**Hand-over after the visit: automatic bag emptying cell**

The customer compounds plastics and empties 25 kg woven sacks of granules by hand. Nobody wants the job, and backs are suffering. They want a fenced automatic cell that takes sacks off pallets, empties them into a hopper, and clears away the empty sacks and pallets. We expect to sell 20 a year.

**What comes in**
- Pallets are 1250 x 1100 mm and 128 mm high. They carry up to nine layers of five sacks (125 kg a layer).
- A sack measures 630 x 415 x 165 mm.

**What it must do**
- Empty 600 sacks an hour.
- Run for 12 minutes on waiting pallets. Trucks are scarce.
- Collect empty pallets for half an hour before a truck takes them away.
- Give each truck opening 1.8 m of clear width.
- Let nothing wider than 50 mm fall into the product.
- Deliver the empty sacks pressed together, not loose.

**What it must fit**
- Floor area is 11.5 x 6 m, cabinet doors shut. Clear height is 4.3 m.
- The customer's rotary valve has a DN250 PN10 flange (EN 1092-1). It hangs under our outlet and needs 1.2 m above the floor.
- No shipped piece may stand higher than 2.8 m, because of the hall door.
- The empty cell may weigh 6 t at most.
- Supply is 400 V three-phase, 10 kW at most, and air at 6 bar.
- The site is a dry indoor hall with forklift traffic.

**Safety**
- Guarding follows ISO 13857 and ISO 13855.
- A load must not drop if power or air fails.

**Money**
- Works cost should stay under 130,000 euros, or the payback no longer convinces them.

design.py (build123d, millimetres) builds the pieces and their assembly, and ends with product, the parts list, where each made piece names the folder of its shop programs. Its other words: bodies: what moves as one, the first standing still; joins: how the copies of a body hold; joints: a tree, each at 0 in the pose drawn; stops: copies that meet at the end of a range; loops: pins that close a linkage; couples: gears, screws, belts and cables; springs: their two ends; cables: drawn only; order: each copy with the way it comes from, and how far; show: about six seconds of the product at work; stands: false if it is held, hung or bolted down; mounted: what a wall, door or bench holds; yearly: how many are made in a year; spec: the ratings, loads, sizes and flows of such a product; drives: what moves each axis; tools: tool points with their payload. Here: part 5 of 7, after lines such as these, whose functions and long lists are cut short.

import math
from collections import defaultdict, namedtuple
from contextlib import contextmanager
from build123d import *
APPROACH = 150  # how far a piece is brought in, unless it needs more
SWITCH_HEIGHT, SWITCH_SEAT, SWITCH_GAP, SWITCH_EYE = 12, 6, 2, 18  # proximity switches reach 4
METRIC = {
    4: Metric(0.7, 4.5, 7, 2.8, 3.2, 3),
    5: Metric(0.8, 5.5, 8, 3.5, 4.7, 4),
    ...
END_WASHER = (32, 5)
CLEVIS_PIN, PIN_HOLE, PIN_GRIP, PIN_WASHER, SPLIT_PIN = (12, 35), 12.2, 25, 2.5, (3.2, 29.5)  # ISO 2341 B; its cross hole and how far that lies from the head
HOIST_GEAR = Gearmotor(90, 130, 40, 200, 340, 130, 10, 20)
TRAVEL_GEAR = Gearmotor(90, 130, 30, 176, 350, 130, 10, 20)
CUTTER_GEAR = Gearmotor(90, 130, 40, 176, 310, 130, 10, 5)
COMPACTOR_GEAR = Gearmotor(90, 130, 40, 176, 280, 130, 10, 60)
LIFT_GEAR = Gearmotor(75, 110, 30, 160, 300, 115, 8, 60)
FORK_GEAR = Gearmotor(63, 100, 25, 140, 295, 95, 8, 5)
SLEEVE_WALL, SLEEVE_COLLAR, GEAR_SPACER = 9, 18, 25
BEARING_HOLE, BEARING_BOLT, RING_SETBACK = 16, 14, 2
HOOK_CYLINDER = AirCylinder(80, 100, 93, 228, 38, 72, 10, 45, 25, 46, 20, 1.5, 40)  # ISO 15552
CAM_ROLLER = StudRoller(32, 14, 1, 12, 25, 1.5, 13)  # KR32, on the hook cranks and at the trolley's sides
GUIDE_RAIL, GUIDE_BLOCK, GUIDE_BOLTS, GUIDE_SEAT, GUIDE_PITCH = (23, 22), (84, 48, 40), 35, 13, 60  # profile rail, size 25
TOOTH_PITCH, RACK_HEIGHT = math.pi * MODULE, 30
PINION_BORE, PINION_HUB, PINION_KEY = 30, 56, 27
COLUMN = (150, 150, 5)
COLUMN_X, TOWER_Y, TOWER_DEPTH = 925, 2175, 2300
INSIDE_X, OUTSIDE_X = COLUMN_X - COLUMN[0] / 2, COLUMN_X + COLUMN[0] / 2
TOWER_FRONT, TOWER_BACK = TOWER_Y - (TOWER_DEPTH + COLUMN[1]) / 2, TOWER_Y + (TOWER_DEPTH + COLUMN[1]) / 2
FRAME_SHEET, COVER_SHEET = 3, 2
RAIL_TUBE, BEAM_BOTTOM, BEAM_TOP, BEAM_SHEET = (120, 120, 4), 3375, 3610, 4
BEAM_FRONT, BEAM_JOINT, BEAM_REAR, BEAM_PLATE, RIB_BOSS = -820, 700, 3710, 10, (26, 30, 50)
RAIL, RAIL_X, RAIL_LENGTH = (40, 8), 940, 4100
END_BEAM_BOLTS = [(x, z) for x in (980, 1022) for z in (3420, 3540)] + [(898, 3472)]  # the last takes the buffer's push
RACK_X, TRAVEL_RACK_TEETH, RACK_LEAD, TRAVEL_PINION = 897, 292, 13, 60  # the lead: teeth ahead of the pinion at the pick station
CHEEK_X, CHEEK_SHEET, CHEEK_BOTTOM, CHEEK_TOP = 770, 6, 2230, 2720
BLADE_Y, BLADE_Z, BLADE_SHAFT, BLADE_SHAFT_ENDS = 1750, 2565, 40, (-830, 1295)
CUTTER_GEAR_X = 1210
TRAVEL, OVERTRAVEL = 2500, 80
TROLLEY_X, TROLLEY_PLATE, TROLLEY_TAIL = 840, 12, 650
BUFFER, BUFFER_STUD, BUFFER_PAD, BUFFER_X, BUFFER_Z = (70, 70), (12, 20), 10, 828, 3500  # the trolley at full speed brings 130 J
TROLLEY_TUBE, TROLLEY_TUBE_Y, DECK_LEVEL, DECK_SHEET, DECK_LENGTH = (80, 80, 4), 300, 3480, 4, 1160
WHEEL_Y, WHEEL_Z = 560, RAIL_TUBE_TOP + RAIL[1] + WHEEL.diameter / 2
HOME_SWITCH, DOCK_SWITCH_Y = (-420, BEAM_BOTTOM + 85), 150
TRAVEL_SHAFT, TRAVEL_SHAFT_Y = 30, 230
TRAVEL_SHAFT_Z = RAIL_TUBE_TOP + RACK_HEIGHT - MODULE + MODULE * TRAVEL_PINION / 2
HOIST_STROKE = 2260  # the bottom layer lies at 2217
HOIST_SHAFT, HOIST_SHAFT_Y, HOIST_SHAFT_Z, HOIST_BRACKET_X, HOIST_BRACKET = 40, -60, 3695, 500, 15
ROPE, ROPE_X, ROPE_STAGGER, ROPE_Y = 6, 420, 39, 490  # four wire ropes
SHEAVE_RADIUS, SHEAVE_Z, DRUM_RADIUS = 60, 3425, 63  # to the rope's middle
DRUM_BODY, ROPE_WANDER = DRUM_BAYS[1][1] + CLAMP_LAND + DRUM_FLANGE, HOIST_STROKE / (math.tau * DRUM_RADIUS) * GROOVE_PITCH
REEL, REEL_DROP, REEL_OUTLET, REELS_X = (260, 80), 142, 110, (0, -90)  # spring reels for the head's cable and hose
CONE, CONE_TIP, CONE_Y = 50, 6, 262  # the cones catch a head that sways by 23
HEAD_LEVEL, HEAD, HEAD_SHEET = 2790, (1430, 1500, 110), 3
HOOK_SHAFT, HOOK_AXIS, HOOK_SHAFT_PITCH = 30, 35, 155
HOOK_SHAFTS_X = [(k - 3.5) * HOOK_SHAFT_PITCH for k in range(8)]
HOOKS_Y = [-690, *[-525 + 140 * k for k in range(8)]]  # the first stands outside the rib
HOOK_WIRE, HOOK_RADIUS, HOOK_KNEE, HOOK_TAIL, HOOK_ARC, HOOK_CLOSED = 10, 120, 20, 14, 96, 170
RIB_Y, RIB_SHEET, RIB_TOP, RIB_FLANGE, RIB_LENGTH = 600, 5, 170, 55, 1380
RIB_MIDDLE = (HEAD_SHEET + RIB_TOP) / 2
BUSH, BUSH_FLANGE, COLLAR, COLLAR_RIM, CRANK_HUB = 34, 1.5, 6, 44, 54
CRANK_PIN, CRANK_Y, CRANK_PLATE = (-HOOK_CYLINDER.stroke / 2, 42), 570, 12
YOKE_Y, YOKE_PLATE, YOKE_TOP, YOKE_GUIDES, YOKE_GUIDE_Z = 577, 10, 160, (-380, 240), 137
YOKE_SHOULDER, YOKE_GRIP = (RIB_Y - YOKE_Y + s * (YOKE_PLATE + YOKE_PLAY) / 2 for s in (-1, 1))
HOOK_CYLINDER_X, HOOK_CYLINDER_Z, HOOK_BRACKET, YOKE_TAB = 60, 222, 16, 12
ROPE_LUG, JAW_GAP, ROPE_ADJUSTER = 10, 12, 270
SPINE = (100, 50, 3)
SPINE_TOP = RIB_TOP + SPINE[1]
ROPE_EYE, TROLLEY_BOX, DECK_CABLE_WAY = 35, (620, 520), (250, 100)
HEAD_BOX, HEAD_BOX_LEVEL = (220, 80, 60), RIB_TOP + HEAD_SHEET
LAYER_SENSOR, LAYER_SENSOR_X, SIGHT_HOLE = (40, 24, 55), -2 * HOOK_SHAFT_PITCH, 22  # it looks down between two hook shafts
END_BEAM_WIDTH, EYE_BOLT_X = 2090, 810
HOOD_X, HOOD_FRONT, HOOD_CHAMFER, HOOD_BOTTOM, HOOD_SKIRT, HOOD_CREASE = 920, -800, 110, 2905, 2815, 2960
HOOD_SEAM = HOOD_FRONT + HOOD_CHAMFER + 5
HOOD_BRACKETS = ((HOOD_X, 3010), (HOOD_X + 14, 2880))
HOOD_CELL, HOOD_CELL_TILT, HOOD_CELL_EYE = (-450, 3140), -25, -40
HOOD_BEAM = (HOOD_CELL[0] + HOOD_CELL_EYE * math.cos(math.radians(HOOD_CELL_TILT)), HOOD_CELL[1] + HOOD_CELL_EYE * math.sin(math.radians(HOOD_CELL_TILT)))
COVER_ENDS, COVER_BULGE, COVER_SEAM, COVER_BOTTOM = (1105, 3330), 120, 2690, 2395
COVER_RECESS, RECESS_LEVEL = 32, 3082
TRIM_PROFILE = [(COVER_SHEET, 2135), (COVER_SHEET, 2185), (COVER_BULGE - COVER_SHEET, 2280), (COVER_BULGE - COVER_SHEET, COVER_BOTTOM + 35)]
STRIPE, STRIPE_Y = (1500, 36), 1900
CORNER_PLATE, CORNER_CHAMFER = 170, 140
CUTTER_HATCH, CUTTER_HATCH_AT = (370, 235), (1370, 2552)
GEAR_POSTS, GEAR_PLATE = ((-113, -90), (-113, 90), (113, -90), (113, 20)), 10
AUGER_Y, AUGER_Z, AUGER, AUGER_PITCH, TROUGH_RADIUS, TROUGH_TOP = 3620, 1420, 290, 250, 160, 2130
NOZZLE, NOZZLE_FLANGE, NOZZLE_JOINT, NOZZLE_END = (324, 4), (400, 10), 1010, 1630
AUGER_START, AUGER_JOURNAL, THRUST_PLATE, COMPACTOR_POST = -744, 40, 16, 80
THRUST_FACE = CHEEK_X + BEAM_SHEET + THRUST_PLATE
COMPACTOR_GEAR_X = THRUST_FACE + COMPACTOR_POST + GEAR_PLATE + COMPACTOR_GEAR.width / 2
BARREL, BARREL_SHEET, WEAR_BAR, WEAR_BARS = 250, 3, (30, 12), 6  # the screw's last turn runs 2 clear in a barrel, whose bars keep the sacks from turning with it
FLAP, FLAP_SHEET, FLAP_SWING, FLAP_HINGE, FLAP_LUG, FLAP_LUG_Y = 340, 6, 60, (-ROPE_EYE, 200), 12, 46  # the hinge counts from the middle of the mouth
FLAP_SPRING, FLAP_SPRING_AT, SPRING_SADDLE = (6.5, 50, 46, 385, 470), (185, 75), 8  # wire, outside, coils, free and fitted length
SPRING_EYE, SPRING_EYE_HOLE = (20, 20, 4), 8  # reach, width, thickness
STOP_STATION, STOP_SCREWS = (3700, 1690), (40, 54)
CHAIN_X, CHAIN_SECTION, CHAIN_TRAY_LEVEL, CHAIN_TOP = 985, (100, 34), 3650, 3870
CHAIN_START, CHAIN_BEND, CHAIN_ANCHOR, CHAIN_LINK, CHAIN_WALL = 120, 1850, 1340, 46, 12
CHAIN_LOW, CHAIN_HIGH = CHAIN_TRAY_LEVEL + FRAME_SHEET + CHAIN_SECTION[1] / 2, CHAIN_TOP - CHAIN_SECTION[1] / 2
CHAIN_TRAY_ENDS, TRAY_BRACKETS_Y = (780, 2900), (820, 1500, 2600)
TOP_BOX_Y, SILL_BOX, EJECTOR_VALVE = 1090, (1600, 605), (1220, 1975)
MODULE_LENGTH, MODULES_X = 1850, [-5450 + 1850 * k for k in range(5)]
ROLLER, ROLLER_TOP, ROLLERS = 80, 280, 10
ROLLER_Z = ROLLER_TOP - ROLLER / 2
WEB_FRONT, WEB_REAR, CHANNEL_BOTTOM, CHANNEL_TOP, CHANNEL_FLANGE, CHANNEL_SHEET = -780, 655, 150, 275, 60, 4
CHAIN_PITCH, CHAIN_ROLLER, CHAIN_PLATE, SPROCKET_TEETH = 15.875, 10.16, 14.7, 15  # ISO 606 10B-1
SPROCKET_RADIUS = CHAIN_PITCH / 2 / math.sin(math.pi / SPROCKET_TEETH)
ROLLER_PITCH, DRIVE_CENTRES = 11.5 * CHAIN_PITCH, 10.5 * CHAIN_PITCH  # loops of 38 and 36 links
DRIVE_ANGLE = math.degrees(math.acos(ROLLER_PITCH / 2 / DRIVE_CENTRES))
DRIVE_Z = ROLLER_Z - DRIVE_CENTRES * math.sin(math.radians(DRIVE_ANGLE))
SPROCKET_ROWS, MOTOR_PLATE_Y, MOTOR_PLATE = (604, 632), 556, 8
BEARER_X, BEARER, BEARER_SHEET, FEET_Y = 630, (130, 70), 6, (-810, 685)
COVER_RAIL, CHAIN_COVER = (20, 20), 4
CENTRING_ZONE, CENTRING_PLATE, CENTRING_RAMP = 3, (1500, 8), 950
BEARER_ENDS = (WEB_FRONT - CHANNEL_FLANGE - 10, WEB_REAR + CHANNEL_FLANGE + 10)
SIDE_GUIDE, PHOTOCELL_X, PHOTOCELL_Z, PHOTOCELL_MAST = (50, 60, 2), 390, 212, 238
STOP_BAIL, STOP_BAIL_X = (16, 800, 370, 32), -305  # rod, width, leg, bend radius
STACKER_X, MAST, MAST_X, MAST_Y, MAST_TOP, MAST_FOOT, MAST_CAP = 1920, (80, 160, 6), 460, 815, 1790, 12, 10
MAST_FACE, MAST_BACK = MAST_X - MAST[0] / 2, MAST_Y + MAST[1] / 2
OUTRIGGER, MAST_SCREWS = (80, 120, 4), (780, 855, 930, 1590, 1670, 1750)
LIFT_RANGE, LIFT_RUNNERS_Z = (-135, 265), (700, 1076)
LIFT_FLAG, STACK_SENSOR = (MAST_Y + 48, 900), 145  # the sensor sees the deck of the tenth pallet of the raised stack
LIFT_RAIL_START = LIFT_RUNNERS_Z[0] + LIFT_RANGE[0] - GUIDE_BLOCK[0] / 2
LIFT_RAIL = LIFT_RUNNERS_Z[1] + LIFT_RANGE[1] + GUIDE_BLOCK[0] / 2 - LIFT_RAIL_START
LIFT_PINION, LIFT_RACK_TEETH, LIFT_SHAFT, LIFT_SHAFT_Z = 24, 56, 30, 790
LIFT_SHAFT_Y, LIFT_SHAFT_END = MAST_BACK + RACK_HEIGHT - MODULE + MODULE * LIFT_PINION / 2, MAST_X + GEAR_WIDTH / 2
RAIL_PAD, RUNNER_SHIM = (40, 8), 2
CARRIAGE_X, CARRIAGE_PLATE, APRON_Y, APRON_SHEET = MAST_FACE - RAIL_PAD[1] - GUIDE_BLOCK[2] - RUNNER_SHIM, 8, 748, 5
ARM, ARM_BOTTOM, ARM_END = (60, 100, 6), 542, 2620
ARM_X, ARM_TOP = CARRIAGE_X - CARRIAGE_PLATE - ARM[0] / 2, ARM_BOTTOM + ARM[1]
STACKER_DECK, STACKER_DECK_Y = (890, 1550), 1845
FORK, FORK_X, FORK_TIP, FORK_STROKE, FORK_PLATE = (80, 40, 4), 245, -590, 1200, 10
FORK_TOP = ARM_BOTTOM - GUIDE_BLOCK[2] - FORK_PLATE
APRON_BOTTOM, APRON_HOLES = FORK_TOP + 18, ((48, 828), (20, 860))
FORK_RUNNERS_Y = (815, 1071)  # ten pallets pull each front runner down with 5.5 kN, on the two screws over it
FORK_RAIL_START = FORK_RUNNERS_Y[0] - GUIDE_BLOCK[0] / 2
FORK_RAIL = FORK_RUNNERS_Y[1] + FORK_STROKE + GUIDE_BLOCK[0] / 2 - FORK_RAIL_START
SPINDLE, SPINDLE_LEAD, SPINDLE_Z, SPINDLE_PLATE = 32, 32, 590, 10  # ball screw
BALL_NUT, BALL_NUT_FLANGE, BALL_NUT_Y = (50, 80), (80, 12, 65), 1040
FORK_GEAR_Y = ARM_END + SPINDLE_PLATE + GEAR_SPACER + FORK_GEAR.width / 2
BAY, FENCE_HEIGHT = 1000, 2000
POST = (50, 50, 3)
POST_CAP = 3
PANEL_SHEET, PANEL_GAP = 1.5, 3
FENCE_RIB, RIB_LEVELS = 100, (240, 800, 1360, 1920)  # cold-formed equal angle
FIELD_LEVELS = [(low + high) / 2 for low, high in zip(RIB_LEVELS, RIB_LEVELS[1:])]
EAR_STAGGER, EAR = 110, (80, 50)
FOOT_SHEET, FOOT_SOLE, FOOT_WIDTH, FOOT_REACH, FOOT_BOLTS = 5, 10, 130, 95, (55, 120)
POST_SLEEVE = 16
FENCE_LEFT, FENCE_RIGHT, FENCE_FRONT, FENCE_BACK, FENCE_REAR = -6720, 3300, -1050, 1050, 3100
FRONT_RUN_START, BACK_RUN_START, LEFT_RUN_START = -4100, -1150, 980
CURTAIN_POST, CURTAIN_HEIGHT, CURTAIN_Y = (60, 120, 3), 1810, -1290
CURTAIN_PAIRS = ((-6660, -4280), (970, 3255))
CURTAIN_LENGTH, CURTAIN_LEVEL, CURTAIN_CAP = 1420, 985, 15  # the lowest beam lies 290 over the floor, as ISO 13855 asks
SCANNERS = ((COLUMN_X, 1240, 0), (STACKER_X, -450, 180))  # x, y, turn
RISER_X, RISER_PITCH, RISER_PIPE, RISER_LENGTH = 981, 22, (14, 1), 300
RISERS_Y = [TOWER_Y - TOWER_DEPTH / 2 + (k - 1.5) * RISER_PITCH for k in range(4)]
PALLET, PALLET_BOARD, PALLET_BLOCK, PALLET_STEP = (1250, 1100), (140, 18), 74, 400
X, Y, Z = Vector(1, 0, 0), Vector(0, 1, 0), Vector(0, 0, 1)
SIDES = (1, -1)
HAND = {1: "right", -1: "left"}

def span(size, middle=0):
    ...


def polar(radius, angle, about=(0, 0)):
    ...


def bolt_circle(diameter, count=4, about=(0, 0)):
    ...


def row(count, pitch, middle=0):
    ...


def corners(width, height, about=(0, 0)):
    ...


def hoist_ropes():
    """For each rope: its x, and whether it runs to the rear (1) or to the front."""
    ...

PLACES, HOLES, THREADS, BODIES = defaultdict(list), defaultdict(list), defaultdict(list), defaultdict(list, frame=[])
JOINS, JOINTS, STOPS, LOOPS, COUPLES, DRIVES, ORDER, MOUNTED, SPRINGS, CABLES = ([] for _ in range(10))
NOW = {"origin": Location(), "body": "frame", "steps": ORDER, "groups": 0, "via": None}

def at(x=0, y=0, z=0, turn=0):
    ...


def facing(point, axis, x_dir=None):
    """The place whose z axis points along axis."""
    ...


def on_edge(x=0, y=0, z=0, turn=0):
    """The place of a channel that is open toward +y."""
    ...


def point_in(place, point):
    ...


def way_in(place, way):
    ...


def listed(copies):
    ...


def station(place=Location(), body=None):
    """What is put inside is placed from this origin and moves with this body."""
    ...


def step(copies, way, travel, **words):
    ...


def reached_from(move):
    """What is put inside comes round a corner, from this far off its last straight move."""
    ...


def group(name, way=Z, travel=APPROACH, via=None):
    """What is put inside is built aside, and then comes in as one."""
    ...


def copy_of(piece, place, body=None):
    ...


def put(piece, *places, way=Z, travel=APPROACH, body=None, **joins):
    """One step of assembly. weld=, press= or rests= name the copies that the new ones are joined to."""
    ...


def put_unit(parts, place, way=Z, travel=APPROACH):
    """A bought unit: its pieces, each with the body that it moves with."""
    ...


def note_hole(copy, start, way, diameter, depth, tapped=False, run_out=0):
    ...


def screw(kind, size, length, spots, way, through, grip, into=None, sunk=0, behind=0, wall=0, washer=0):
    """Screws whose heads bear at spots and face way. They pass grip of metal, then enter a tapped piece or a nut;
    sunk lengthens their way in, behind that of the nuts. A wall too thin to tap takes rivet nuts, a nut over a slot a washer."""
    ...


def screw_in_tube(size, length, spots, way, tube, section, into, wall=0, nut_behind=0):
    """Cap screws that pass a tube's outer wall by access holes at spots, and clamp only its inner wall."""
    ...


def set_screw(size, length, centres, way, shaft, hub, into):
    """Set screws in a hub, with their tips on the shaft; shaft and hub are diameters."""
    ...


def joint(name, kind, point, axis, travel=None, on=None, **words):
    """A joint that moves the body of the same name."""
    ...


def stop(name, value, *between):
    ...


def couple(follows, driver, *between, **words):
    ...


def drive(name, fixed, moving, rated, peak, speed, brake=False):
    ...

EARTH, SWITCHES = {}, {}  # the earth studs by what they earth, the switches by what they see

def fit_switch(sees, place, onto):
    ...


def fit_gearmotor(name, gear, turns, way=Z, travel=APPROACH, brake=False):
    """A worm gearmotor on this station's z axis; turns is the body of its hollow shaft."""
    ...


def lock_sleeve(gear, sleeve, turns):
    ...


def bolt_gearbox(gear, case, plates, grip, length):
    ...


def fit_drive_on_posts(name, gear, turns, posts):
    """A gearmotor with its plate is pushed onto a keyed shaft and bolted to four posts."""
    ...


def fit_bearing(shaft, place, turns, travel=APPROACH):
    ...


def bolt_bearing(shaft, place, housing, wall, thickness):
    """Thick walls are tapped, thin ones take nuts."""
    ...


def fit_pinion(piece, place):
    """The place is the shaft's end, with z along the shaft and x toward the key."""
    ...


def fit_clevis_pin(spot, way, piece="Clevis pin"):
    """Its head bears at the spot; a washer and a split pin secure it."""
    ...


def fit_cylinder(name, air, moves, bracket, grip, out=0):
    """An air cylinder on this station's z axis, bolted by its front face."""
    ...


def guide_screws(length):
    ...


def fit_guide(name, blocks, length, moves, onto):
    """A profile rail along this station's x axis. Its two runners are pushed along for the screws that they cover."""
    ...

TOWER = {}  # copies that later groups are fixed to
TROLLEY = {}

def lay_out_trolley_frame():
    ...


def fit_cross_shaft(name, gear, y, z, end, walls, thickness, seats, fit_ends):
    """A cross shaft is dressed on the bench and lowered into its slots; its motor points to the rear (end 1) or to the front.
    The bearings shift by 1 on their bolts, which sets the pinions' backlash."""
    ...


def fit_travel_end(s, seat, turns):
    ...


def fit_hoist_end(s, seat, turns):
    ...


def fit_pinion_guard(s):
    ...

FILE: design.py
def lay_out_trolley():
    travel = joint("travel", "slide", (RAIL_X, 0, WHEEL_Z), Y, (-OVERTRAVEL, TRAVEL + OVERTRAVEL))
    with station(body=travel):
        with group("trolley", -Y, 1600):
            lay_out_trolley_frame()
        seats = [facing((0, 0, s * TROLLEY_X), Z * -s, X * -s) for s in SIDES]
        motor = fit_cross_shaft("Travel", TRAVEL_GEAR, TRAVEL_SHAFT_Y, TRAVEL_SHAFT_Z, 1, [TROLLEY["side", s] for s in SIDES], TROLLEY_PLATE, seats, fit_travel_end)
        seats = [facing((0, 0, s * (HOIST_BRACKET_X + HOIST_BRACKET)), Z * s, X * s) for s in SIDES]
        TROLLEY["winch"] = fit_cross_shaft("Hoist", HOIST_GEAR, HOIST_SHAFT_Y, HOIST_SHAFT_Z, -1, [TROLLEY["bracket", s] for s in SIDES], HOIST_BRACKET, seats, fit_hoist_end)
        for s in SIDES:
            fit_pinion_guard(s)
    couple("travel shaft", travel, TROLLEY["pinion", 1], TOWER["rack", 1], ratio=-360 / (TRAVEL_PINION * TOOTH_PITCH))
    drive(travel, *motor, 1300, 2600, 600, brake=True)  # 7.4 N m x 20 x 0.8 on a radius of 90; 735 kg at 1 m/s2, rolling and cutting ask 1235 N
    for end, piece, y in ((1, "Front beam", BEAM_FRONT - BEAM_PLATE), (-1, "Rear beam", BEAM_REAR + BEAM_PLATE)):
        with station(at(0, y, 0, 90 - 90 * end)):
            with group("end beam", -Y):
                beam = put(piece, at(z=BEAM_BOTTOM))
                if end > 0:
                    buffers = put("Buffer", *[facing((s * BUFFER_X, 0, BUFFER_Z), Y) for s in SIDES], way=Y)
                    put("Nut M12", *[facing((s * BUFFER_X, -BEAM_SHEET, BUFFER_Z), -Y) for s in SIDES], way=-Y)
                    put("Eye bolt", *[at(s * EYE_BOLT_X, 34, BEAM_TOP, 90) for s in SIDES])
                    put("Nut M12", *[facing((s * EYE_BOLT_X, 34, BEAM_TOP - BEAM_SHEET), -Z) for s in SIDES], way=-Z, travel=25)
            for s in SIDES:
                screw("Bolt", 10, 25, [(s * x, -BEAM_SHEET, z) for x, z in END_BEAM_BOLTS], -Y, beam, BEAM_SHEET, TOWER["end plate", s * end, end])
    stop(travel, -OVERTRAVEL, TROLLEY["pad", 1, -1], buffers[0])
    stop(travel, TRAVEL + OVERTRAVEL, TROLLEY["pad", 1, 1], TOWER["rear buffer", 1])


def fit_hooks(shaft, stations):
    spoke = Vector(X).rotate(Axis.Y, -HOOK_CLOSED)
    put("Hook", *[facing((0, y, 0), -Y, spoke) for y in stations], way=spoke, travel=30)
    put("Hook pin", *[facing((0, y, 0), Y.cross(spoke), Y) for y in stations], way=Y.cross(spoke), travel=HOOK_SHAFT + 2, press=shaft)


def fit_hook_shaft(x, yoke):
    """A shaft with its crank, two collars and the eight hooks between the ribs."""
    with station(at(x, 0, HOOK_AXIS)):
        name = joint(f"hook shaft {len(PLACES['Hook shaft']) + 1}", "hinge", (0, 0, 0), Y)
        pin = Vector(CRANK_PIN[0], -CRANK_Y, CRANK_PIN[1])
        with station(body=name), group("hook shaft", Z, 250):
            shaft = put("Hook shaft", Rot(0, -HOOK_CLOSED, 0))
            put("Hook crank", facing((0, CRANK_PLATE / 2 - CRANK_Y, 0), -Y, Vector(pin.X, 0, pin.Z)), way=-Y, weld=shaft)
            for s in SIDES:
                put("Hook collar", facing((0, s * (RIB_Y - BUSH_FLANGE - 0.3), 0), Y * -s), way=Y * s, weld=shaft)
            fit_hooks(shaft, HOOKS_Y[1:])
            put_unit({"Cam roller stud": None, "Cam roller": None}, facing(pin, -Y), -Y, CAM_ROLLER.length + 2)
            put("Cam roller nut", facing(pin + Y * CRANK_PLATE, Y), way=Y, travel=CAM_ROLLER.thread + 1)
        LOOPS.append({"between": [yoke, name], "type": "slot", "at": point_in(NOW["origin"], (pin.X, -YOKE_Y, pin.Z)), "axis": way_in(NOW["origin"], Y), "along": (0, 0, 1)})
    return name, shaft


def fit_hook_drive(yoke):
    """One rib with its bushes, and the yoke bar and cylinder that it carries."""
    air = HOOK_CYLINDER
    front = facing((HOOK_CYLINDER_X, -YOKE_Y, HOOK_CYLINDER_Z), -X, -Y)
    with group("head rib", -Y, 130, via=Z * 300):
        rib = put("Head rib", on_edge(0, -RIB_Y, RIB_MIDDLE, 180))
        bracket = put("Hook cylinder bracket", front, weld=rib)
        put("Hook bush", *[facing((x, -RIB_Y, HOOK_AXIS), -Y) for x in HOOK_SHAFTS_X], way=Y, travel=20, press=rib)
        guides = put("Yoke guide", *[facing((x, -RIB_Y, YOKE_GUIDE_Z), Y) for x in YOKE_GUIDES], way=Y)
        with station(body=yoke), group("yoke bar", Y):
            put("Yoke tab", front * at(z=air.shoulder + air.stroke), weld=put("Yoke bar", at(0, -YOKE_Y)))
        for x, guide in zip(YOKE_GUIDES, guides):
            put("End washer", facing((x, YOKE_GRIP - RIB_Y, YOKE_GUIDE_Z), Y), way=Y)
            screw("Bolt", 8, 50, [(x, YOKE_GRIP + END_WASHER[1] - RIB_Y, YOKE_GUIDE_Z)], Y, [guide, rib], YOKE_GRIP + END_WASHER[1] + RIB_SHEET)
        with station(front):
            barrel, rod = fit_cylinder("Hook", air, yoke, bracket, HOOK_BRACKET, air.stroke)
            put("Rod nut", at(z=air.shoulder + air.stroke + YOKE_TAB), travel=32, body=yoke)
    drive(yoke, barrel, rod, 2100, 3016, 200)  # at 6 bar 32 to 49 N m on each shaft, through 100 degrees
    for end in (0, air.stroke):
        stop(yoke, end, rod, barrel)
    return rib


def reeve_rope(x, end, jaw):
    """From the drum over a sheave down to the head. Front ropes leave the drum on top, rear ropes underneath."""
    drum, sheave = (HOIST_SHAFT_Y, HOIST_SHAFT_Z), (end * (ROPE_Y - SHEAVE_RADIUS), SHEAVE_Z)
    reach = math.dist(drum, sheave)
    slope = math.asin((drum[1] - sheave[1]) / reach) - math.asin((SHEAVE_RADIUS + end * DRUM_RADIUS) / reach)
    normal, along, down = 90 - end * math.degrees(slope), (0, end * math.cos(slope), -math.sin(slope)), (0, 0, -1)
    wound = x + math.copysign(ROPE_WANDER / 2, x)
    lead = [["travel", (u, *polar(radius, normal, centre)), along] for u, radius, centre in ((wound, -end * DRUM_RADIUS, drum), (x, SHEAVE_RADIUS, sheave))]
    fall = [[body, (x, end * ROPE_Y, z), down] for body, z in (("travel", SHEAVE_Z), (jaw, HEAD_LEVEL + SPINE_TOP + ROPE_EYE + ROPE_ADJUSTER))]
    CABLES.extend({"d": ROPE, "finish": "galvanised steel", "through": points} for points in (lead + fall[:1], fall))


def lay_out_head():
    hoist = joint("hoist", "cord", (0, 0, DECK_LEVEL - REEL_DROP - REEL[0] / 2), -Z, (0, HOIST_STROKE), "travel")
    couple(hoist, "hoist shaft", ratio=math.radians(DRUM_RADIUS), drum=TROLLEY["drum", 1])
    drive("hoist shaft", *TROLLEY["winch"], 245, 490, 430, brake=True)  # 14.7 N m x 20 x 0.84; head and sacks ask 215 N m, and 236 at 1 m/s2
    with station(at(z=HEAD_LEVEL), hoist), group("head", -Z, 400):
        shafts, ribs, jaws = [], {}, []
        sets = {"hooks front": 0, "hooks rear": 180}  # two like sets, whose hooks point against each other
        for yoke, turn in sets.items():
            with station(at(turn=turn)):
                joint(yoke, "slide", (HOOK_CYLINDER_X, -YOKE_Y, HOOK_CYLINDER_Z), X, (0, HOOK_CYLINDER.stroke))
                for x in HOOK_SHAFTS_X[::2]:
                    shafts.append((at(turn=turn) * at(x, 0, HOOK_AXIS), *fit_hook_shaft(x, yoke)))
        bolts_y = RIB_Y + RIB_FLANGE - 20
        for end, (yoke, turn) in zip((-1, 1), sets.items()):
            with station(at(turn=turn)):
                ribs[end] = fit_hook_drive(yoke)
        for place, name, shaft in shafts:
            with station(place, name):
                fit_hooks(shaft, HOOKS_Y[:1])
        tray = put("Head tray", way=-Z, travel=250)
        for end, turn in zip((-1, 1), sets.values()):
            with station(at(turn=turn)):
                with reached_from(Y * -88):
                    screw("Button screw", 10, 20, [(x, -bolts_y, 0) for x in row(5, 2 * HOOK_SHAFT_PITCH)], -Z, [tray, ribs[end]], HEAD_SHEET + RIB_SHEET)
        for s in SIDES:
            with station(at(s * ROPE_X, 0, SPINE_TOP)):
                with group("head spine"):
                    spine = put("Head spine", at(z=-SPINE[1] / 2))
                    put("Dock cone", *[at(0, y) for y in span(2 * CONE_Y)], weld=spine)
                    put("Lock tongue", weld=spine)
                    put("Rope lug", *[at(s * end * ROPE_STAGGER, end * ROPE_Y) for end in SIDES], weld=spine)
                    if s > 0:
                        put("Guide stop", at(0, DOCK_SWITCH_Y - SWITCH_EYE), weld=spine)
                        put("Approach flag", at(ROPE_STAGGER, HOOD_BEAM[0]), weld=spine)
                for end in SIDES:
                    screw_in_tube(10, 30, [(x, end * bolts_y, 0) for x in span(56)], Z, spine, SPINE, ribs[end], nut_behind=RIB_SHEET)
                    with station(at(s * end * ROPE_STAGGER, end * ROPE_Y, ROPE_EYE)):
                        put("Rope adjuster", body=(jaw := joint(f"rope end {len(PLACES['Rope adjuster']) + 1}", "hinge", (0, 0, 0), X, slack=True)))
                        jaws.append(jaw)
                        fit_clevis_pin((-s * PIN_GRIP / 2, 0, 0), X * -s, "Load pin" if s > 0 else "Clevis pin")  # load pins tell touch-down, slack rope and overload
                if s > 0:
                    screw("Cap screw", 5, 45, [(0, y, 32) for y in span(70, -130)], Z, put("Air valve", at(0, -130)), 32, spine, wall=SPINE[2])
        bridge = put("Head bridge", at(z=RIB_TOP))
        for k, s in enumerate(SIDES, 1):
            screw("Bolt", 6, 16, [(s * (ROPE_X - SPINE[0] / 2 - HEAD_SHEET), y, RIB_TOP + 28) for y in span(60)], X * -s, bridge, HEAD_SHEET, f"Head spine-{k}", wall=SPINE[2])
        screw("Bolt", 6, 16, [(x, 0, HEAD_BOX_LEVEL + 3) for x in span(HEAD_BOX[0] + 22)], Z, put("Head box", at(z=HEAD_BOX_LEVEL)), 3, bridge, wall=HEAD_SHEET)
        with station(at(LAYER_SENSOR_X, 0, HEAD_BOX_LEVEL)):
            screw("Button screw", 5, 16, [(x, 0, 3) for x in span(LAYER_SENSOR[0] + 18)], Z, put("Layer sensor"), 3, bridge, wall=HEAD_SHEET)
    for rope, jaw in zip(hoist_ropes(), jaws):
        reeve_rope(*rope, jaw)


def lay_out_trough():
    trough = put("Trough")
    ends = {s: put(f"Trough end {HAND[s]}", at(s * CHEEK_X), way=X * s, weld=trough) for s in SIDES}
    with station(at(CHEEK_X)):
        upper = [Rot(angle, 0, 0) for angle in row(WEAR_BARS // 2, 360 / WEAR_BARS)]
        put("Wear bar", *[Rot(180, 0, 0) * place for place in upper], travel=900, weld=trough)
        with group("barrel cap", Z, 750):
            put("Wear bar", *upper, way=-X, travel=BARREL, weld=(cap := put("Barrel cap", weld=[trough, ends[1]])))
        put("Barrel roof", travel=750, weld=[trough, cap])
    inward = facing((NOZZLE_JOINT, 0, 0), -X)
    return ends, put("Nozzle flange", inward, way=X, weld=put("Compactor neck", inward, way=X, weld=ends[1]))


def lay_out_auger(end):
    gear, turns = COMPACTOR_GEAR, joint("compactor", "hinge", (0, 0, 0), -X)  # turning this way, the right-handed screw feeds toward the nozzle
    with station(facing((-THRUST_FACE, 0, 0), -X, Z)):
        wall = put("Thrust plate", weld=end)
        posts = put("Compactor spacer", *[at(*spot) for spot in GEAR_POSTS], weld=wall)
        put("Auger", facing((0, 0, -THRUST_FACE - AUGER_START), -Z), way=-Z, travel=2100, body=turns)
        bolt_bearing(AUGER_JOURNAL, at(), fit_bearing(AUGER_JOURNAL, at(), turns, 260), wall, THRUST_PLATE)
    with station(facing((-COMPACTOR_GEAR_X, 0, 0), -X, Z)):
        motor, rotor, _ = fit_drive_on_posts("Compactor", gear, turns, posts)
    drive(turns, motor, rotor, 300, 600, 142)  # 7.4 N m x 60 x 0.68, for a thrust of 3 kN; the bearing takes 9


def lay_out_nozzle():
    outward, (y, z), length = facing((NOZZLE_JOINT, 0, 0), X), FLAP_SPRING_AT, FLAP_SPRING[-1]
    nozzle = put("Compactor nozzle", outward)
    flange = put("Nozzle flange", outward, way=-X, weld=nozzle)
    with station(at(NOZZLE_END)):
        start, end = -SPRING_EYE[0] - length, -SPRING_EYE[0]
        saddle = put("Spring saddle", at(start - SPRING_EYE[0] - SPRING_SADDLE), weld=nozzle)
        put("Spring eye", *[at(start, s * y, z) for s in SIDES], way=X, weld=saddle)
        pivot = Vector(FLAP_HINGE[0], 0, FLAP_HINGE[1])
        lugs = put("Flap lug", *[Pos(pivot + Y * s * FLAP_LUG_Y) for s in SIDES], weld=nozzle)
        swings = joint("flap", "hinge", pivot, -Y, (0, FLAP_SWING))
        with station(body=swings), group("flap", X):
            flap = put("Flap")
            put("Spring eye", *[at(end, s * y, z, 180) for s in SIDES], way=-X, weld=flap)
            put("Rope lug", *[facing((0, s * (FLAP_LUG_Y + FLAP_LUG), FLAP_HINGE[1]), -X) for s in SIDES], way=-X, weld=flap)
        for s in SIDES:
            fit_clevis_pin(pivot + Y * s * (FLAP_LUG_Y - FLAP_LUG / 2 + PIN_GRIP), Y * s)
            spring = put("Flap spring", facing((start, s * y, z), X), way=Y * s)
            SPRINGS.append({"copy": spring, "from": ["frame", point_in(NOW["origin"], (start, s * y, z))], "to": [swings, point_in(NOW["origin"], (end, s * y, z))]})
    stop(swings, 0, flap, nozzle)
    stop(swings, FLAP_SWING, flap, lugs[0])
    return flange


def lay_out_compactor():
    with station(at(0, AUGER_Y, AUGER_Z)):
        with group("compactor", Y, 500):
            ends, flange = lay_out_trough()
            lay_out_auger(ends[-1])
            with group("nozzle", X):
                loose = lay_out_nozzle()
            for y, z in bolt_circle(368, 6):
                with reached_from(Z * math.copysign(300, z)):
                    screw("Cap screw", 10, 30, [(NOZZLE_JOINT + NOZZLE_FLANGE[1], y, z)], X, [loose, flange], 2 * NOZZLE_FLANGE[1])
        for s in SIDES:
            with reached_from(Z * -700):
                screw("Bolt", 10, 25, [(s * 940, TOWER_BACK + BEAM_SHEET - AUGER_Y, z) for z in row(3, 190, 70)], Y, ends[s], BEAM_SHEET, TOWER["rear leg", s], wall=COLUMN[2])
    with station(facing((CHEEK_X + BEAM_SHEET, *STOP_STATION), X)):
        box = put("Stop station")
        screw("Cap screw", 4, 12, [(*spot, 6) for spot in corners(*STOP_SCREWS)], Z, box, 6, ends[1], sunk=50)
    wall = put("Rear wall", at(0, TOWER_BACK, BEAM_BOTTOM), way=Y)
    for s in SIDES:
        screw("Button screw", 6, 16, [(s * COLUMN_X, TOWER_BACK + COVER_SHEET, z) for z in row(3, 230, 3060)], Y, wall, COVER_SHEET, TOWER["columns"][s][-1], wall=COLUMN[2])

def lay_out_hood():
    sides = {}
    for s in SIDES:
        sides[s] = put(f"Hood side {HAND[s]}", at(s * HOOD_X, 0, BEAM_BOTTOM), way=-Z)
        screw("Bolt", 6, 16, [(s * (HOOD_X + 28), y, BEAM_BOTTOM - COVER_SHEET) for y in row(4, 490, 130)], -Z, sides[s], COVER_SHEET, TOWER["rail tube", s], wall=RAIL_TUBE[2])
    front = put("Hood front", at(0, HOOD_FRONT, HOOD_BOTTOM), way=-Y)
    for s in SIDES:
        screw("Button screw", 5, 16, [(s * HOOD_X, HOOD_SEAM + 28, z) for z in row(3, 150, 3160)], X * s, [sides[s], front], 2 * COVER_SHEET)
    with station(facing((HOOD_X, *HOOD_CELL), X) * at(turn=HOOD_CELL_TILT)):
        for x in (HOOD_CELL_EYE, 0):
            note_hole(sides[1], X * x, -Z, SIGHT_HOLE, COVER_SHEET)
        screw("Button screw", 5, 16, [(x, 0, 4) for x in span(200)], Z, [put("Hood photocell"), sides[1]], 4 + COVER_SHEET)
    for s in SIDES:
        for x, z in HOOD_BRACKETS:
            with station(facing((s * x, TOWER_FRONT, z), Z * s, X * s)):
                bracket = put("Hood bracket", way=X)
                screw("Button screw", 6, 16, [(26, -FRAME_SHEET, 0)], -Y, bracket, FRAME_SHEET, TOWER["columns"][s][1], wall=COLUMN[2])
                screw("Button screw", 6, 16, [(FRAME_SHEET, -40, 0)], X, [bracket, sides[s]], FRAME_SHEET + COVER_SHEET)


def lay_out_side_cover(s):
    turn, ends = 90 - 90 * s, span(COVER_ENDS[1] - COVER_ENDS[0] - COVER_SHEET)
    screws_y = row(4, 620)
    with station(at(s * OUTSIDE_X, sum(COVER_ENDS) / 2, BEAM_BOTTOM)):
        with group("cover trim", X * s, 300):
            trim = put("Cover trim", at(turn=turn))
            for y in ends:
                put("Trim end", at(0, y, 0, turn), way=Y * math.copysign(1, y), weld=trim)
        screw("Button screw", 6, 16, [(s * COVER_SHEET, y, TRIM_PROFILE[0][1] + 16 - BEAM_BOTTOM) for y in screws_y], X * s, trim, COVER_SHEET, TOWER["side panel", s], wall=FRAME_SHEET)
        with group("side cover", X * s, 350):
            upper = put(f"Upper cover {HAND[s]}")
            lower = put(f"Lower cover {HAND[s]}", way=-Z, weld=upper)
            for y in ends:
                put("Cover end", at(0, y, 0, turn), way=Y * math.copysign(1, y), weld=[upper, lower])
            rear = ends[1] + COVER_SHEET / 2
            put("Recess end", at(0, rear - CORNER_PLATE + COVER_SHEET / 2, 0, turn), way=X * s, weld=upper)
            put("Corner plate", at(s * (COVER_BULGE + COVER_SHEET / 2), rear), way=X * s, weld=[upper, lower])
            if s > 0:
                with station(facing((COVER_BULGE, CUTTER_HATCH_AT[0] - sum(COVER_ENDS) / 2, CUTTER_HATCH_AT[1] - BEAM_BOTTOM), X)):
                    spots = [(*spot, COVER_SHEET) for spot in corners(250, CUTTER_HATCH[1] - 30, (40, 0))]
                    screw("Button screw", 5, 16, spots, Z, put("Cutter hatch"), COVER_SHEET, lower, wall=COVER_SHEET)
            with station(at(s * (COVER_BULGE - COVER_RECESS), STRIPE_Y - sum(COVER_ENDS) / 2, RECESS_LEVEL - BEAM_BOTTOM, turn)):
                screw("Button screw", 5, 16, [(COVER_SHEET, y, 0) for y in row(4, 480)], X, [put("Cover strip", way=X), upper], 2 * COVER_SHEET)
        screw("Button screw", 5, 16, [(s * COVER_BULGE, y, COVER_BOTTOM + 17 - BEAM_BOTTOM) for y in screws_y], X * s, lower, COVER_SHEET, trim, wall=COVER_SHEET)
        with reached_from(X * -s * 400):
            screw("Bolt", 6, 16, [(s * -36, y, -COVER_SHEET) for y in screws_y], -Z, upper, COVER_SHEET, TOWER["rail tube", s], wall=RAIL_TUBE[2])


def lay_out_cable_chain():
    floor = CHAIN_TRAY_LEVEL + FRAME_SHEET
    tray = put("Chain tray", at(CHAIN_X, 0, CHAIN_TRAY_LEVEL, 90))
    for y, bracket in zip(TRAY_BRACKETS_Y, TOWER["tray brackets"]):
        screw("Button screw", 6, 16, [(CHAIN_X - 26, y, floor)], Z, tray, FRAME_SHEET, bracket, wall=BEAM_SHEET)
    fixed = put("Chain end", at(CHAIN_X, CHAIN_ANCHOR, floor + CHAIN_SECTION[1] / 2))
    screw("Button screw", 5, 16, [(x, CHAIN_ANCHOR + 30, floor + 6) for x in span(64, CHAIN_X)], Z, fixed, 6, tray, wall=FRAME_SHEET)
    with station(at(CHAIN_X, CHAIN_START, CHAIN_TOP - CHAIN_SECTION[1] / 2), "travel"):
        screw("Button screw", 5, 16, [(x, 6, 0) for x in span(64)], Y, put("Chain end"), 6, TROLLEY["arm"])
    bend = (CHAIN_X, CHAIN_BEND, (CHAIN_LOW + CHAIN_HIGH) / 2)
    put("Energy chain", at(*bend), body=joint("chain bend", "slide", bend, Y, (-OVERTRAVEL / 2, (TRAVEL + OVERTRAVEL) / 2), lifts_off=True))
    couple("chain bend", "travel", ratio=0.5, cable=True)
    for y in RISERS_Y:
        note_hole(tray, Vector(RISER_X, y, CHAIN_TRAY_LEVEL), Z, RISER_PIPE[0] + 2, FRAME_SHEET)
    box = put("Top box", at(CHAIN_X, TOP_BOX_Y, floor))
    screw("Bolt", 6, 16, [(CHAIN_X, y, floor + 3) for y in span(422, TOP_BOX_Y)], Z, box, 3, tray, wall=FRAME_SHEET)
    with station(facing((OUTSIDE_X - 3, *SILL_BOX), X)):
        screw("Bolt", 6, 16, [(0, y, 3) for y in span(242)], Z, put("Sill box"), 3, TOWER["sill", 1], wall=FRAME_SHEET)
    with station(facing((OUTSIDE_X, *EJECTOR_VALVE), X)):
        screw("Cap screw", 5, 45, [(0, y, 32) for y in span(70)], Z, put("Air valve"), 32, TOWER["side panel", 1], wall=FRAME_SHEET)


def lay_out_covers():
    lay_out_compactor()
    cheek, gear = TOWER["cheeks"][1], CUTTER_GEAR
    spots = [(BLADE_Y + y, BLADE_Z + z) for y, z in GEAR_POSTS]
    posts = put("Gearbox post", *[facing((CHEEK_X + CHEEK_SHEET, *spot), X) for spot in spots], way=X)
    for post, spot in zip(posts, spots):
        screw("Bolt", 10, 25, [(CHEEK_X, *spot)], -X, cheek, CHEEK_SHEET, post)
    for s in SIDES:
        lay_out_side_cover(s)
    with station(facing((CUTTER_GEAR_X, BLADE_Y, BLADE_Z), X)):
        motor, rotor, plate = fit_drive_on_posts("Cutter", gear, "blades", posts)
        guard = put("Gearbox guard", at(z=-gear.width / 2))
        screw("Button screw", 6, 16, [(-152, y, COVER_SHEET - gear.width / 2) for y in span(150)], Z, guard, COVER_SHEET, plate)
    drive("blades", motor, rotor, 45, 100, 1700)  # 10.1 N m x 5 x 0.9
    lay_out_hood()
    lay_out_cable_chain()


def lay_out_conveyor_frame():
    bottom = CHANNEL_BOTTOM - BEARER[1]
    bearers = put("Bearer", *[at(s * BEARER_X, 0, bottom, 90) for s in SIDES])
    for s, bearer in zip(SIDES, bearers):
        for end, y in zip(SIDES, BEARER_ENDS):
            put("Bearer cap", at(s * BEARER_X, y - end * BEARER_SHEET / 2, bottom), way=Y * -end, weld=bearer)
    plate = put("Motor plate", at(0, MOTOR_PLATE_Y), weld=bearers)
    front = put("Front channel", on_edge(0, WEB_FRONT, (CHANNEL_BOTTOM + CHANNEL_TOP) / 2, 180), weld=bearers)
    rear = put("Rear channel", on_edge(0, WEB_REAR, (CHANNEL_BOTTOM + CHANNEL_TOP) / 2), weld=bearers)
    feet = [(s * BEARER_X, y) for s in SIDES for y in FEET_Y]
    put("Nut M16", *[facing((*foot, bottom), -Z) for foot in feet], way=-Z, travel=30)
    MOUNTED.extend(put("Levelling foot", *[at(*foot) for foot in feet], way=-Z, travel=60))
    for foot in feet:
        with reached_from(Y * math.copysign(100, -foot[1])):
            put("Nut M16", at(*foot, bottom + BEARER_SHEET), travel=35)
    return front, rear, plate


def lay_out_module(zone):
    """Ten rollers, chained from the middle outward."""
    front, rear, plate = lay_out_conveyor_frame()
    feed = joint(f"feed {zone}", "hinge", (0, MOTOR_PLATE_Y, DRIVE_Z), Y)
    with station(at(z=DRIVE_Z)):
        motor, shaft = copy_of("Feed gearmotor", at(0, MOTOR_PLATE_Y)), copy_of("Feed gearmotor shaft", at(0, MOTOR_PLATE_Y) * Rot(0, 180, 0), feed)
        step([motor, shaft], -Y, APPROACH)
        screw("Bolt", 8, 25, [(x, MOTOR_PLATE_Y + MOTOR_PLATE, z) for x, z in bolt_circle(105)], Y, plate, MOTOR_PLATE, motor)
        with station(body=feed):
            sprocket = put("Drive sprocket", Rot(0, 180, 0), way=Y, travel=75)
            set_screw(8, 8, (0, MOTOR_PLATE_Y + 27, 0), Z, 25, 2 * SPROCKET_RADIUS - CHAIN_PLATE, sprocket)
    drive(feed, motor, shaft, 105, 210, 280)
    rollers = []
    for k, x in enumerate(row(ROLLERS, ROLLER_PITCH)):
        rank = int(abs(x) / ROLLER_PITCH)
        name = joint(f"roller {(zone - 1) * ROLLERS + k + 1}", "hinge", (x, 0, ROLLER_Z), Y)
        _, tube = put_unit({"Roller axle": None, "Roller": name}, Location((x, 0, ROLLER_Z), (0, 180 * (rank % 2), 0)), Z, 100)
        rollers.append((name, tube, x))
    for channel, y, way in ((front, WEB_FRONT - CHANNEL_SHEET, -Y), (rear, WEB_REAR + CHANNEL_SHEET, Y)):
        screw("Bolt", 12, 25, [(x, y, ROLLER_Z) for *_, x in rollers], way, channel, CHANNEL_SHEET, [tube.replace("Roller", "Roller axle") for _, tube, _ in rollers])
    for s, half in ((1, rollers[ROLLERS // 2:]), (-1, rollers[ROLLERS // 2 - 1::-1])):
        for rank, ((driver, wheel, start), (name, tube, _)) in enumerate(zip([(feed, sprocket, 0)] + half, half)):
            y = SPROCKET_ROWS[(rank + (s > 0)) % 2]
            if rank == 0:
                chain = copy_of("Drive chain", at(0, y, DRIVE_Z, 90 - 90 * s) * Rot(0, -DRIVE_ANGLE, 0))
            else:
                chain = copy_of("Roller chain", at(start, y, ROLLER_Z, 90 - 90 * s) * Rot(180 * (1 - rank % 2), 0, 0))
            step([chain], None, None, in_place="threaded")
            couple(name, driver, tube, wheel, belt=chain)
    with station(at(0, WEB_REAR, CHANNEL_TOP + COVER_RAIL[1])):
        cover = [put("Cover rail", at(0, 36, -COVER_RAIL[1] / 2))]
        with group("chain cover"):
            cover.append(put("Chain cover"))
            put("Guide bar", way=-Z, weld=cover[1])
        screw("Button screw", 6, 40, [(x, 36, CHAIN_COVER) for x in row(5, 400)], Z, cover, COVER_RAIL[1] + CHAIN_COVER, rear, wall=CHANNEL_SHEET)
    with station(at(PHOTOCELL_X, WEB_FRONT - CHANNEL_FLANGE, CHANNEL_BOTTOM + CHANNEL_SHEET)):
        if zone > 1:  # the first module stays open for the forklift
            with station(at(-PHOTOCELL_X, SIDE_GUIDE[0] / 2, CHANNEL_TOP - CHANNEL_BOTTOM - CHANNEL_SHEET + SIDE_GUIDE[1] / 2)):
                with group("side guide"):
                    guide = put("Side guide")
                    if zone == CENTRING_ZONE:
                        put("Centring plate", at(150, SIDE_GUIDE[0] / 2, ROLLER_TOP + PALLET_BOARD[1] / 2 - CHANNEL_TOP - SIDE_GUIDE[1] / 2), way=Y, weld=guide)
                screw_in_tube(8, 16, [(x, 0, SIDE_GUIDE[1] / 2) for x in row(3, 4 * ROLLER_PITCH)], Z, guide, SIDE_GUIDE, front, wall=CHANNEL_SHEET)
        bracket = put("Photocell bracket", way=-Y)
        screw("Bolt", 6, 16, [(x, 22, FRAME_SHEET) for x in span(32)], Z, [bracket, front], FRAME_SHEET + CHANNEL_SHEET)
        screw("Cap screw", 4, 12, [(0, -8, z) for z in span(24, PHOTOCELL_Z)], -Y, bracket, FRAME_SHEET, put("Photocell", at(0, FRAME_SHEET - 8, PHOTOCELL_Z)))
    return front, rear, cover


def lay_out_conveyor():
    webs = ((WEB_FRONT - CHANNEL_SHEET, -Y), (WEB_REAR + CHANNEL_SHEET, Y))
    level, modules = CHANNEL_BOTTOM + 43, []
    for zone, x in enumerate(MODULES_X, 1):
        with station(at(x)), group("conveyor module", Z, 300):
            modules.append(lay_out_module(zone))
    for x, before, after in zip(MODULES_X, modules, modules[1:]):
        for k, (y, way) in enumerate(webs):
            with station(at(x + MODULE_LENGTH / 2, y, level, 180 - 180 * k)):
                plate = put("Joining plate", way=Y, travel=70)
                for s, module in zip(SIDES, (after, before) if k else (before, after)):
                    screw("Bolt", 8, 25, [(s * 40, CHANNEL_SHEET, 0)], Y, plate, CHANNEL_SHEET, module[k], wall=CHANNEL_SHEET)
    with station(at(MODULES_X[-1] + MODULE_LENGTH / 2)):
        end = put("End stop", at(10, 0, CHANNEL_BOTTOM), way=X)
        for channel, (y, way) in zip(modules[-1], webs):
            middle, grip = Vector(-35, y, (CHANNEL_BOTTOM + CHANNEL_TOP) / 2), 2 * CHANNEL_SHEET
            plates = [put("Stop plate", Pos(middle + way * 1.5 * CHANNEL_SHEET), way=way, travel=70), end]
            screw("Bolt", 8, 25, [Vector(-40, y, level) + way * grip], way, plates, grip, channel, wall=CHANNEL_SHEET)
            screw("Cap screw", 6, 20, [middle + Vector(x, 0, z) + way * grip for x, z in corners(42, 68)], way, plates, grip, channel, wall=CHANNEL_SHEET)
        rod, width = STOP_BAIL[:2]
        with station(at(0, (WEB_FRONT + WEB_REAR) / 2, CHANNEL_TOP + SIDE_GUIDE[1] + rod / 2)):
            screw("Cap screw", 6, 30, [(x, y, rod / 2) for x, y in corners(22, width, (42, 0))], Z, put("Stop bail", at(STOP_BAIL_X)), rod, end, wall=CHANNEL_SHEET)
        with station(at(-150, WEB_REAR, CHANNEL_TOP + COVER_RAIL[1] + CHAIN_COVER)):
            screw("Button screw", 6, 40, [(x, 36, COVER_SHEET) for x in span(234)], Z, [put("Chain end guard"), *modules[-1][2]], COVER_RAIL[1] + CHAIN_COVER + COVER_SHEET, modules[-1][1], wall=CHANNEL_SHEET)


def lay_out_portal():
    tie, masts, caps, pads, stops = put("Mast tie", at(0, MAST_Y + 20, 110)), {}, {}, {}, {}
    for s in SIDES:
        with station(at(s * MAST_X, MAST_Y)):
            masts[s] = put(f"Mast {HAND[s]}", at(z=MAST_FOOT), way=X * s, weld=tie)
            MOUNTED.append(foot := put("Mast foot", way=-Z, weld=masts[s]))
            put("Outrigger", at(0, MAST[1] / 2, MAST_FOOT + OUTRIGGER[1] / 2), way=Y, weld=[foot, masts[s]])
            caps[s] = put("Mast cap", at(z=MAST_TOP), weld=masts[s])
            put("Mast lug", at(s * MAST[0] / 2, 0, MAST_TOP, 90 - 90 * s), way=X * s, weld=masts[s])
        with station(facing((s * MAST_FACE, MAST_Y, LIFT_RAIL_START), X * -s, Z)):
            pads[s] = put("Rail pad", weld=masts[s])
            for x in guide_screws(round(LIFT_RAIL)):  # room for the tap
                note_hole(masts[s], X * x, -Z, METRIC[8].clearance, MAST[2])
        stops[s] = put("Guide stop", *[facing((s * MAST_FACE, MAST_Y, z), X * -s, Z) for z in span(LIFT_RAIL + 20, LIFT_RAIL_START + LIFT_RAIL / 2)], way=X * -s, weld=masts[s])
    return masts, caps, pads, stops


def lay_out_forks(arms, stops):
    """The forks hang under the carriage and draw back beneath its deck."""
    forks = joint("forks", "slide", (ARM_X, FORK_RUNNERS_Y[0], ARM_BOTTOM), Y, (0, FORK_STROKE))
    runners = {}
    for s in SIDES:
        with station(facing((s * ARM_X, FORK_RAIL_START, ARM_BOTTOM), -Z, Y)):
            runners[s] = fit_guide("Fork", [y - FORK_RAIL_START for y in FORK_RUNNERS_Y], FORK_RAIL, forks, arms[s])
    with station(body=forks):
        with group("forks", -Z):
            plate = put("Fork plate", at(0, sum(FORK_RUNNERS_Y) / 2, FORK_TOP))
            for s in SIDES:
                with station(at(s * FORK_X, FORK_TIP, FORK_TOP - FORK[1] / 2)):
                    put("Fork tip", way=-Y, weld=put("Fork", way=-Z, weld=plate))
            post = put("Nut post", at(0, BALL_NUT_Y, SPINDLE_Z), weld=plate)
        for s in SIDES:
            for y, runner in zip(FORK_RUNNERS_Y, runners[s]):
                screw("Cap screw", 6, 20, [(*spot, FORK_TOP) for spot in corners(GUIDE_BOLTS, GUIDE_BOLTS, (s * ARM_X, y))], -Z, plate, FORK_PLATE, runner)
    for value, runner, block_stop in zip((0, FORK_STROKE), runners[1], stops):
        stop(forks, value, runner, block_stop)
    return post


def lay_out_fork_drive(apron, plate, arms, stops):
    turns = joint("fork spindle", "hinge", (0, FORK_GEAR_Y, SPINDLE_Z), Y)
    front, nut_place, rear = (facing((0, y, SPINDLE_Z), Y, -X) for y in (APRON_Y, BALL_NUT_Y, FORK_GEAR_Y))
    bolt_bearing(FORK_GEAR.bore, front, fit_bearing(FORK_GEAR.bore, front, turns), apron, APRON_SHEET)
    post = lay_out_forks(arms, stops)
    with reached_from(Z * 60):
        step([spindle := copy_of("Fork spindle", rear, turns), nut := copy_of("Ball nut", nut_place, "forks")], Y, 500)
    with station(nut_place, "forks"), reached_from(Z * 200):
        screw("Cap screw", 6, 20, [(*polar(BALL_NUT_FLANGE[2] / 2, angle), BALL_NUT_FLANGE[1]) for angle in row(4, 60, -90)], Z, nut, BALL_NUT_FLANGE[1], post)
    with station(front * at(z=RING_SETBACK - END_WASHER[1]), turns):
        screw("Bolt", 8, 25, [(0, 0, 0)], -Z, put("End washer", way=-Z), END_WASHER[1] + 0.5, spindle)
    with station(rear):
        spacer = put("Fork gearbox spacer", at(z=-FORK_GEAR.width / 2 - GEAR_SPACER))
        put("Small key", at((FORK_GEAR.bore - PINION_BORE) / 2), way=X, travel=20, body=turns)
        case, sleeve, motor, rotor = fit_gearmotor("Fork", FORK_GEAR, turns, brake=True)
        bolt_gearbox(FORK_GEAR, case, [plate, spacer], SPINDLE_PLATE + GEAR_SPACER, 50)
        lock_sleeve(FORK_GEAR, sleeve, turns)
    couple(turns, "forks", spindle, nut, ratio=-360 / SPINDLE_LEAD, unit=True)
    drive("forks", motor, rotor, 2000, 4000, 150, brake=True)  # 2.6 N m x 5 x 0.88 on a lead of 32


def fit_stacker_deck(arms):
    deck = put("Stacker deck", at(0, STACKER_DECK_Y, ARM_TOP))
    for s in SIDES:
        screw("Button screw", 6, 16, [(s * ARM_X, y, ARM_TOP + COVER_SHEET) for y in row(3, 700, STACKER_DECK_Y)], Z, deck, COVER_SHEET, arms[s])
        with station(at(s * STACKER_DECK[0] / 2, STACKER_DECK_Y, ARM_TOP, 90 - 90 * s)):
            screw("Button screw", 5, 16, [(COVER_SHEET, y, -70) for y in row(8, 200)], X, [put("Deck skirt", way=X), deck], 2 * COVER_SHEET)


def lay_out_carriage():
    apron, arms, cheeks = put("Apron", at(0, APRON_Y, APRON_BOTTOM)), {}, {}
    for s in SIDES:
        arms[s] = put("Carriage arm", at(s * ARM_X, APRON_Y, ARM_BOTTOM + ARM[1] / 2), way=Y, weld=apron)
        cheeks[s] = put("Carriage cheek", at(s * (CARRIAGE_X - CARRIAGE_PLATE / 2), APRON_Y, ARM_BOTTOM), way=X * s, weld=[apron, arms[s]])
    stops = {s: put("Guide stop", *[facing((s * ARM_X, y, ARM_BOTTOM), -Z, Y) for y in span(FORK_RAIL + 20, FORK_RAIL_START + FORK_RAIL / 2)], way=-Z, weld=arms[s]) for s in SIDES}
    put("Guide stop", facing((CARRIAGE_X, *LIFT_FLAG), X, Z), way=X, weld=cheeks[1])
    tail = put("Spindle plate", at(0, ARM_END, SPINDLE_Z), way=Y, weld=arms.values())
    plate = put("Lift torque plate", at(-LIFT_GEAR.width / 2, LIFT_SHAFT_Y, LIFT_SHAFT_Z), way=Y, weld=apron)
    with station(facing((0, LIFT_SHAFT_Y, LIFT_SHAFT_Z), X, Z)):
        turns = joint("lift shaft", "hinge", (0, 0, 0), Z)
        case, sleeve, motor, rotor = fit_gearmotor("Lift", LIFT_GEAR, turns, brake=True)
        bolt_gearbox(LIFT_GEAR, case, plate, CARRIAGE_PLATE, 25)
        with station(body=turns), group("lift shaft", Z, 900):
            put("Lift shaft")
            put("Small key", way=X, travel=20)
        lock_sleeve(LIFT_GEAR, sleeve, turns)
        for s in SIDES:
            seat = facing((0, 0, s * CARRIAGE_X), Z * s, X * -s)
            bolt_bearing(LIFT_SHAFT, seat, fit_bearing(LIFT_SHAFT, seat, turns), cheeks[s], CARRIAGE_PLATE)
            with station(body=turns):
                pinion = fit_pinion("Lift pinion", facing((0, 0, s * LIFT_SHAFT_END), Z * -s))
    drive("stacker lift", motor, rotor, 5500, 11000, 88, brake=True)  # 5.1 N m x 60 x 0.65 on a radius of 36; carriage and ten pallets ask 4900 N
    lay_out_fork_drive(apron, tail, arms, stops[1])
    fit_stacker_deck(arms)
    return cheeks, pinion


def lay_out_stacker():
    with station(at(STACKER_X)), group("stacker", Z, 300):
        lift = joint("stacker lift", "slide", (MAST_FACE, MAST_Y, LIFT_RUNNERS_Z[0]), Z, LIFT_RANGE)
        (masts, caps, pads, stops), runners = lay_out_portal(), {}
        for s in SIDES:
            with station(facing((s * (MAST_FACE - RAIL_PAD[1]), MAST_Y, LIFT_RAIL_START), X * -s, Z)):
                runners[s] = fit_guide("Lift", [z - LIFT_RAIL_START for z in LIFT_RUNNERS_Z], LIFT_RAIL, lift, pads[s])
        for end in LIFT_RANGE:
            fit_switch(("lift", end), facing((MAST_FACE, LIFT_FLAG[0], LIFT_FLAG[1] + end - SWITCH_EYE), -X, -Y), masts[1])
        with station(body=lift):
            with group("stacker carriage", Z, 1500):
                cheeks, pinion = lay_out_carriage()
            for s in SIDES:
                for z, runner in zip(LIFT_RUNNERS_Z, runners[s]):
                    shim = put("Runner shim", facing((s * CARRIAGE_X, MAST_Y, z), X * s), travel=GUIDE_BLOCK[0])
                    spots = [(s * (CARRIAGE_X - CARRIAGE_PLATE), *spot) for spot in corners(GUIDE_BOLTS, GUIDE_BOLTS, (MAST_Y, z))]
                    screw("Cap screw", 6, 20, spots, X * -s, [cheeks[s], shim], CARRIAGE_PLATE + RUNNER_SHIM, runner)
        beam = put("Portal beam", at(0, MAST_Y, MAST_TOP + MAST_CAP), travel=300)
        for s in SIDES:
            screw("Bolt", 10, 25, [(s * MAST_X, y, MAST_TOP + MAST_CAP + BEAM_SHEET) for y in span(80, MAST_Y)], Z, beam, BEAM_SHEET, caps[s])
            with station(facing((s * (MAST_FACE - 80), MAST_Y + 25, MAST_TOP + MAST_CAP + BEAM_SHEET), -Y)):
                screw("Bolt", 8, 25, [(x, CHANNEL_SHEET, 0) for x in span(80)], Y, put("Joining plate", way=Y), CHANNEL_SHEET, beam, wall=BEAM_SHEET)
            screw("Button screw", 6, 16, [(x, MAST_BACK - MAST[1], z) for x in span(42, s * MAST_X) for z in MAST_SCREWS], -Y, [], 0, masts[s])
            rack = put("Lift rack", facing((s * MAST_X, MAST_BACK, LIFT_SHAFT_Z - 21 * TOOTH_PITCH), Y, Z), way=X * s)
            screw_in_tube(8, 16, [(s * MAST_X, MAST_BACK - MAST[1], z) for z in row(3, 220, 855)], -Y, masts[s], MAST, rack)
        with station(at(MAST_X, MAST_BACK, MAST_TOP)):
            bar = put("Height sensor bar", way=Y)
            screw("Bolt", 6, 16, [(0, 6, z) for z in (-40, -110)], Y, bar, 6, masts[1])
            SWITCHES["stack"] = put("Photocell", facing((0, 0, STACK_SENSOR), -Z), way=-Y, travel=20)
            screw("Cap screw", 4, 12, [(0, 6, z) for z in span(24, STACK_SENSOR)], Y, bar, 6, SWITCHES["stack"])
    couple("lift shaft", lift, pinion, rack, ratio=360 / (LIFT_PINION * TOOTH_PITCH))
    for value, runner, block_stop in zip(LIFT_RANGE, runners[1], stops[1]):
        stop(lift, value, runner, block_stop)


def fit_feet(post, depth, sides=SIDES):
    """Feet on a post's two y faces, bolted right through."""
    feet = []
    for z in FOOT_BOLTS:
        for copy in listed(post):
            note_hole(copy, Vector(0, -depth / 2, z), Y, POST_SLEEVE + 0.5, depth)
    put("Post sleeve" if depth == POST[1] else "Curtain post sleeve", *[at(z=z) for z in FOOT_BOLTS], way=Y, travel=depth + 5)
    for s in sides:
        with station(at(0, s * depth / 2, 0, 90 - 90 * s)), group("post foot", Y, 20):
            MOUNTED.append(sole := put("Foot sole"))
            feet.append(put("Foot cheek", weld=sole))
    spots = [(0, -depth / 2 - FOOT_SHEET, z) for z in FOOT_BOLTS]
    screw("Bolt", 10, 80, spots, -Y, feet, depth + FOOT_SHEET * len(feet))


def fit_post(x, piece="Fence post", sides=SIDES):
    with station(at(x)), group("fence post", -Y):
        post = put(piece)
        put("Post cap", at(z=FENCE_HEIGHT - POST_CAP), weld=post)
        fit_feet(post, POST[1], sides)
    return post


def fit_run(post, bays, **last_post):
    """Panels and posts along x from a post that stands already; the screws go in from inside the cell."""
    for k, bay in enumerate(bays):
        start = sum(bays[:k])
        kind = "Fence" if bay == BAY else "Short fence"
        with station(at(start + bay / 2, POST[1] / 2)), group("fence bay", X, 60):
            panels = put(f"{kind} panel", *[at(z=z) for z in FIELD_LEVELS], way=Y)
            for n, z in enumerate(RIB_LEVELS):
                rib = f"{kind} top rib" if z == RIB_LEVELS[-1] else f"{kind} rib"
                put(rib, Location((0, -FENCE_RIB / math.sqrt(2), z), (-45, 0, 0)), way=-Y, weld=panels[max(n - 1, 0):n + 1])
        before, post = post, fit_post(start + bay, **(last_post if k == len(bays) - 1 else {}))
        for onto, x, rise in ((before, start, EAR_STAGGER), (post, start + bay, -EAR_STAGGER)):
            for panel, z in zip(panels, FIELD_LEVELS):
                screw("Bolt", 6, 16, [(x, POST[1] / 2 + PANEL_SHEET, z + rise)], Y, panel, PANEL_SHEET, onto, wall=POST[2])
    return post


def lay_out_fence():
    with station(at(FRONT_RUN_START, FENCE_FRONT)):
        fit_run(fit_post(0), 5 * [BAY])
    with station(at(BACK_RUN_START, FENCE_BACK, 0, 180)):
        fit_run(fit_post(0), 5 * [BAY] + [BAY / 2], sides=[-1])
    with station(at(FENCE_LEFT, LEFT_RUN_START, 0, -90)):
        fit_run(fit_post(0, sides=[-1]), 2 * [BAY])
    with station(at(FENCE_RIGHT, FENCE_REAR - 4 * BAY, 0, 90)):
        corner = fit_run(fit_post(0), 4 * [BAY], piece="Corner post", sides=[-1])
    with station(at(FENCE_RIGHT, FENCE_REAR, 0, 180)):
        fit_run(corner, 2 * [BAY])
    depth, _, sheet = CURTAIN_POST
    for pair in CURTAIN_PAIRS:
        for x, turn in zip(pair, (0, 180)):
            with station(at(x, CURTAIN_Y, 0, turn)), group("curtain post"):
                back = put("Curtain post", facing((-depth / 2, 0, 0), X, Z))
                post = put("Curtain post face", at(depth / 2), way=X, weld=back)
                put("Curtain post cap", at(z=CURTAIN_HEIGHT - POST_CAP), weld=post)
                bar = put("Light curtain", at(sheet - depth / 2, 0, CURTAIN_LEVEL), way=X)
                screw("Button screw", 6, 16, [(-depth / 2, 0, z) for z in span(CURTAIN_LENGTH - 160, CURTAIN_LEVEL)], -X, back, sheet, bar)
                with station(at(turn=90)):
                    fit_feet([post, back], depth)
    MOUNTED.extend(put("Safety scanner", *[at(x, y, 0, turn) for x, y, turn in SCANNERS], travel=80))
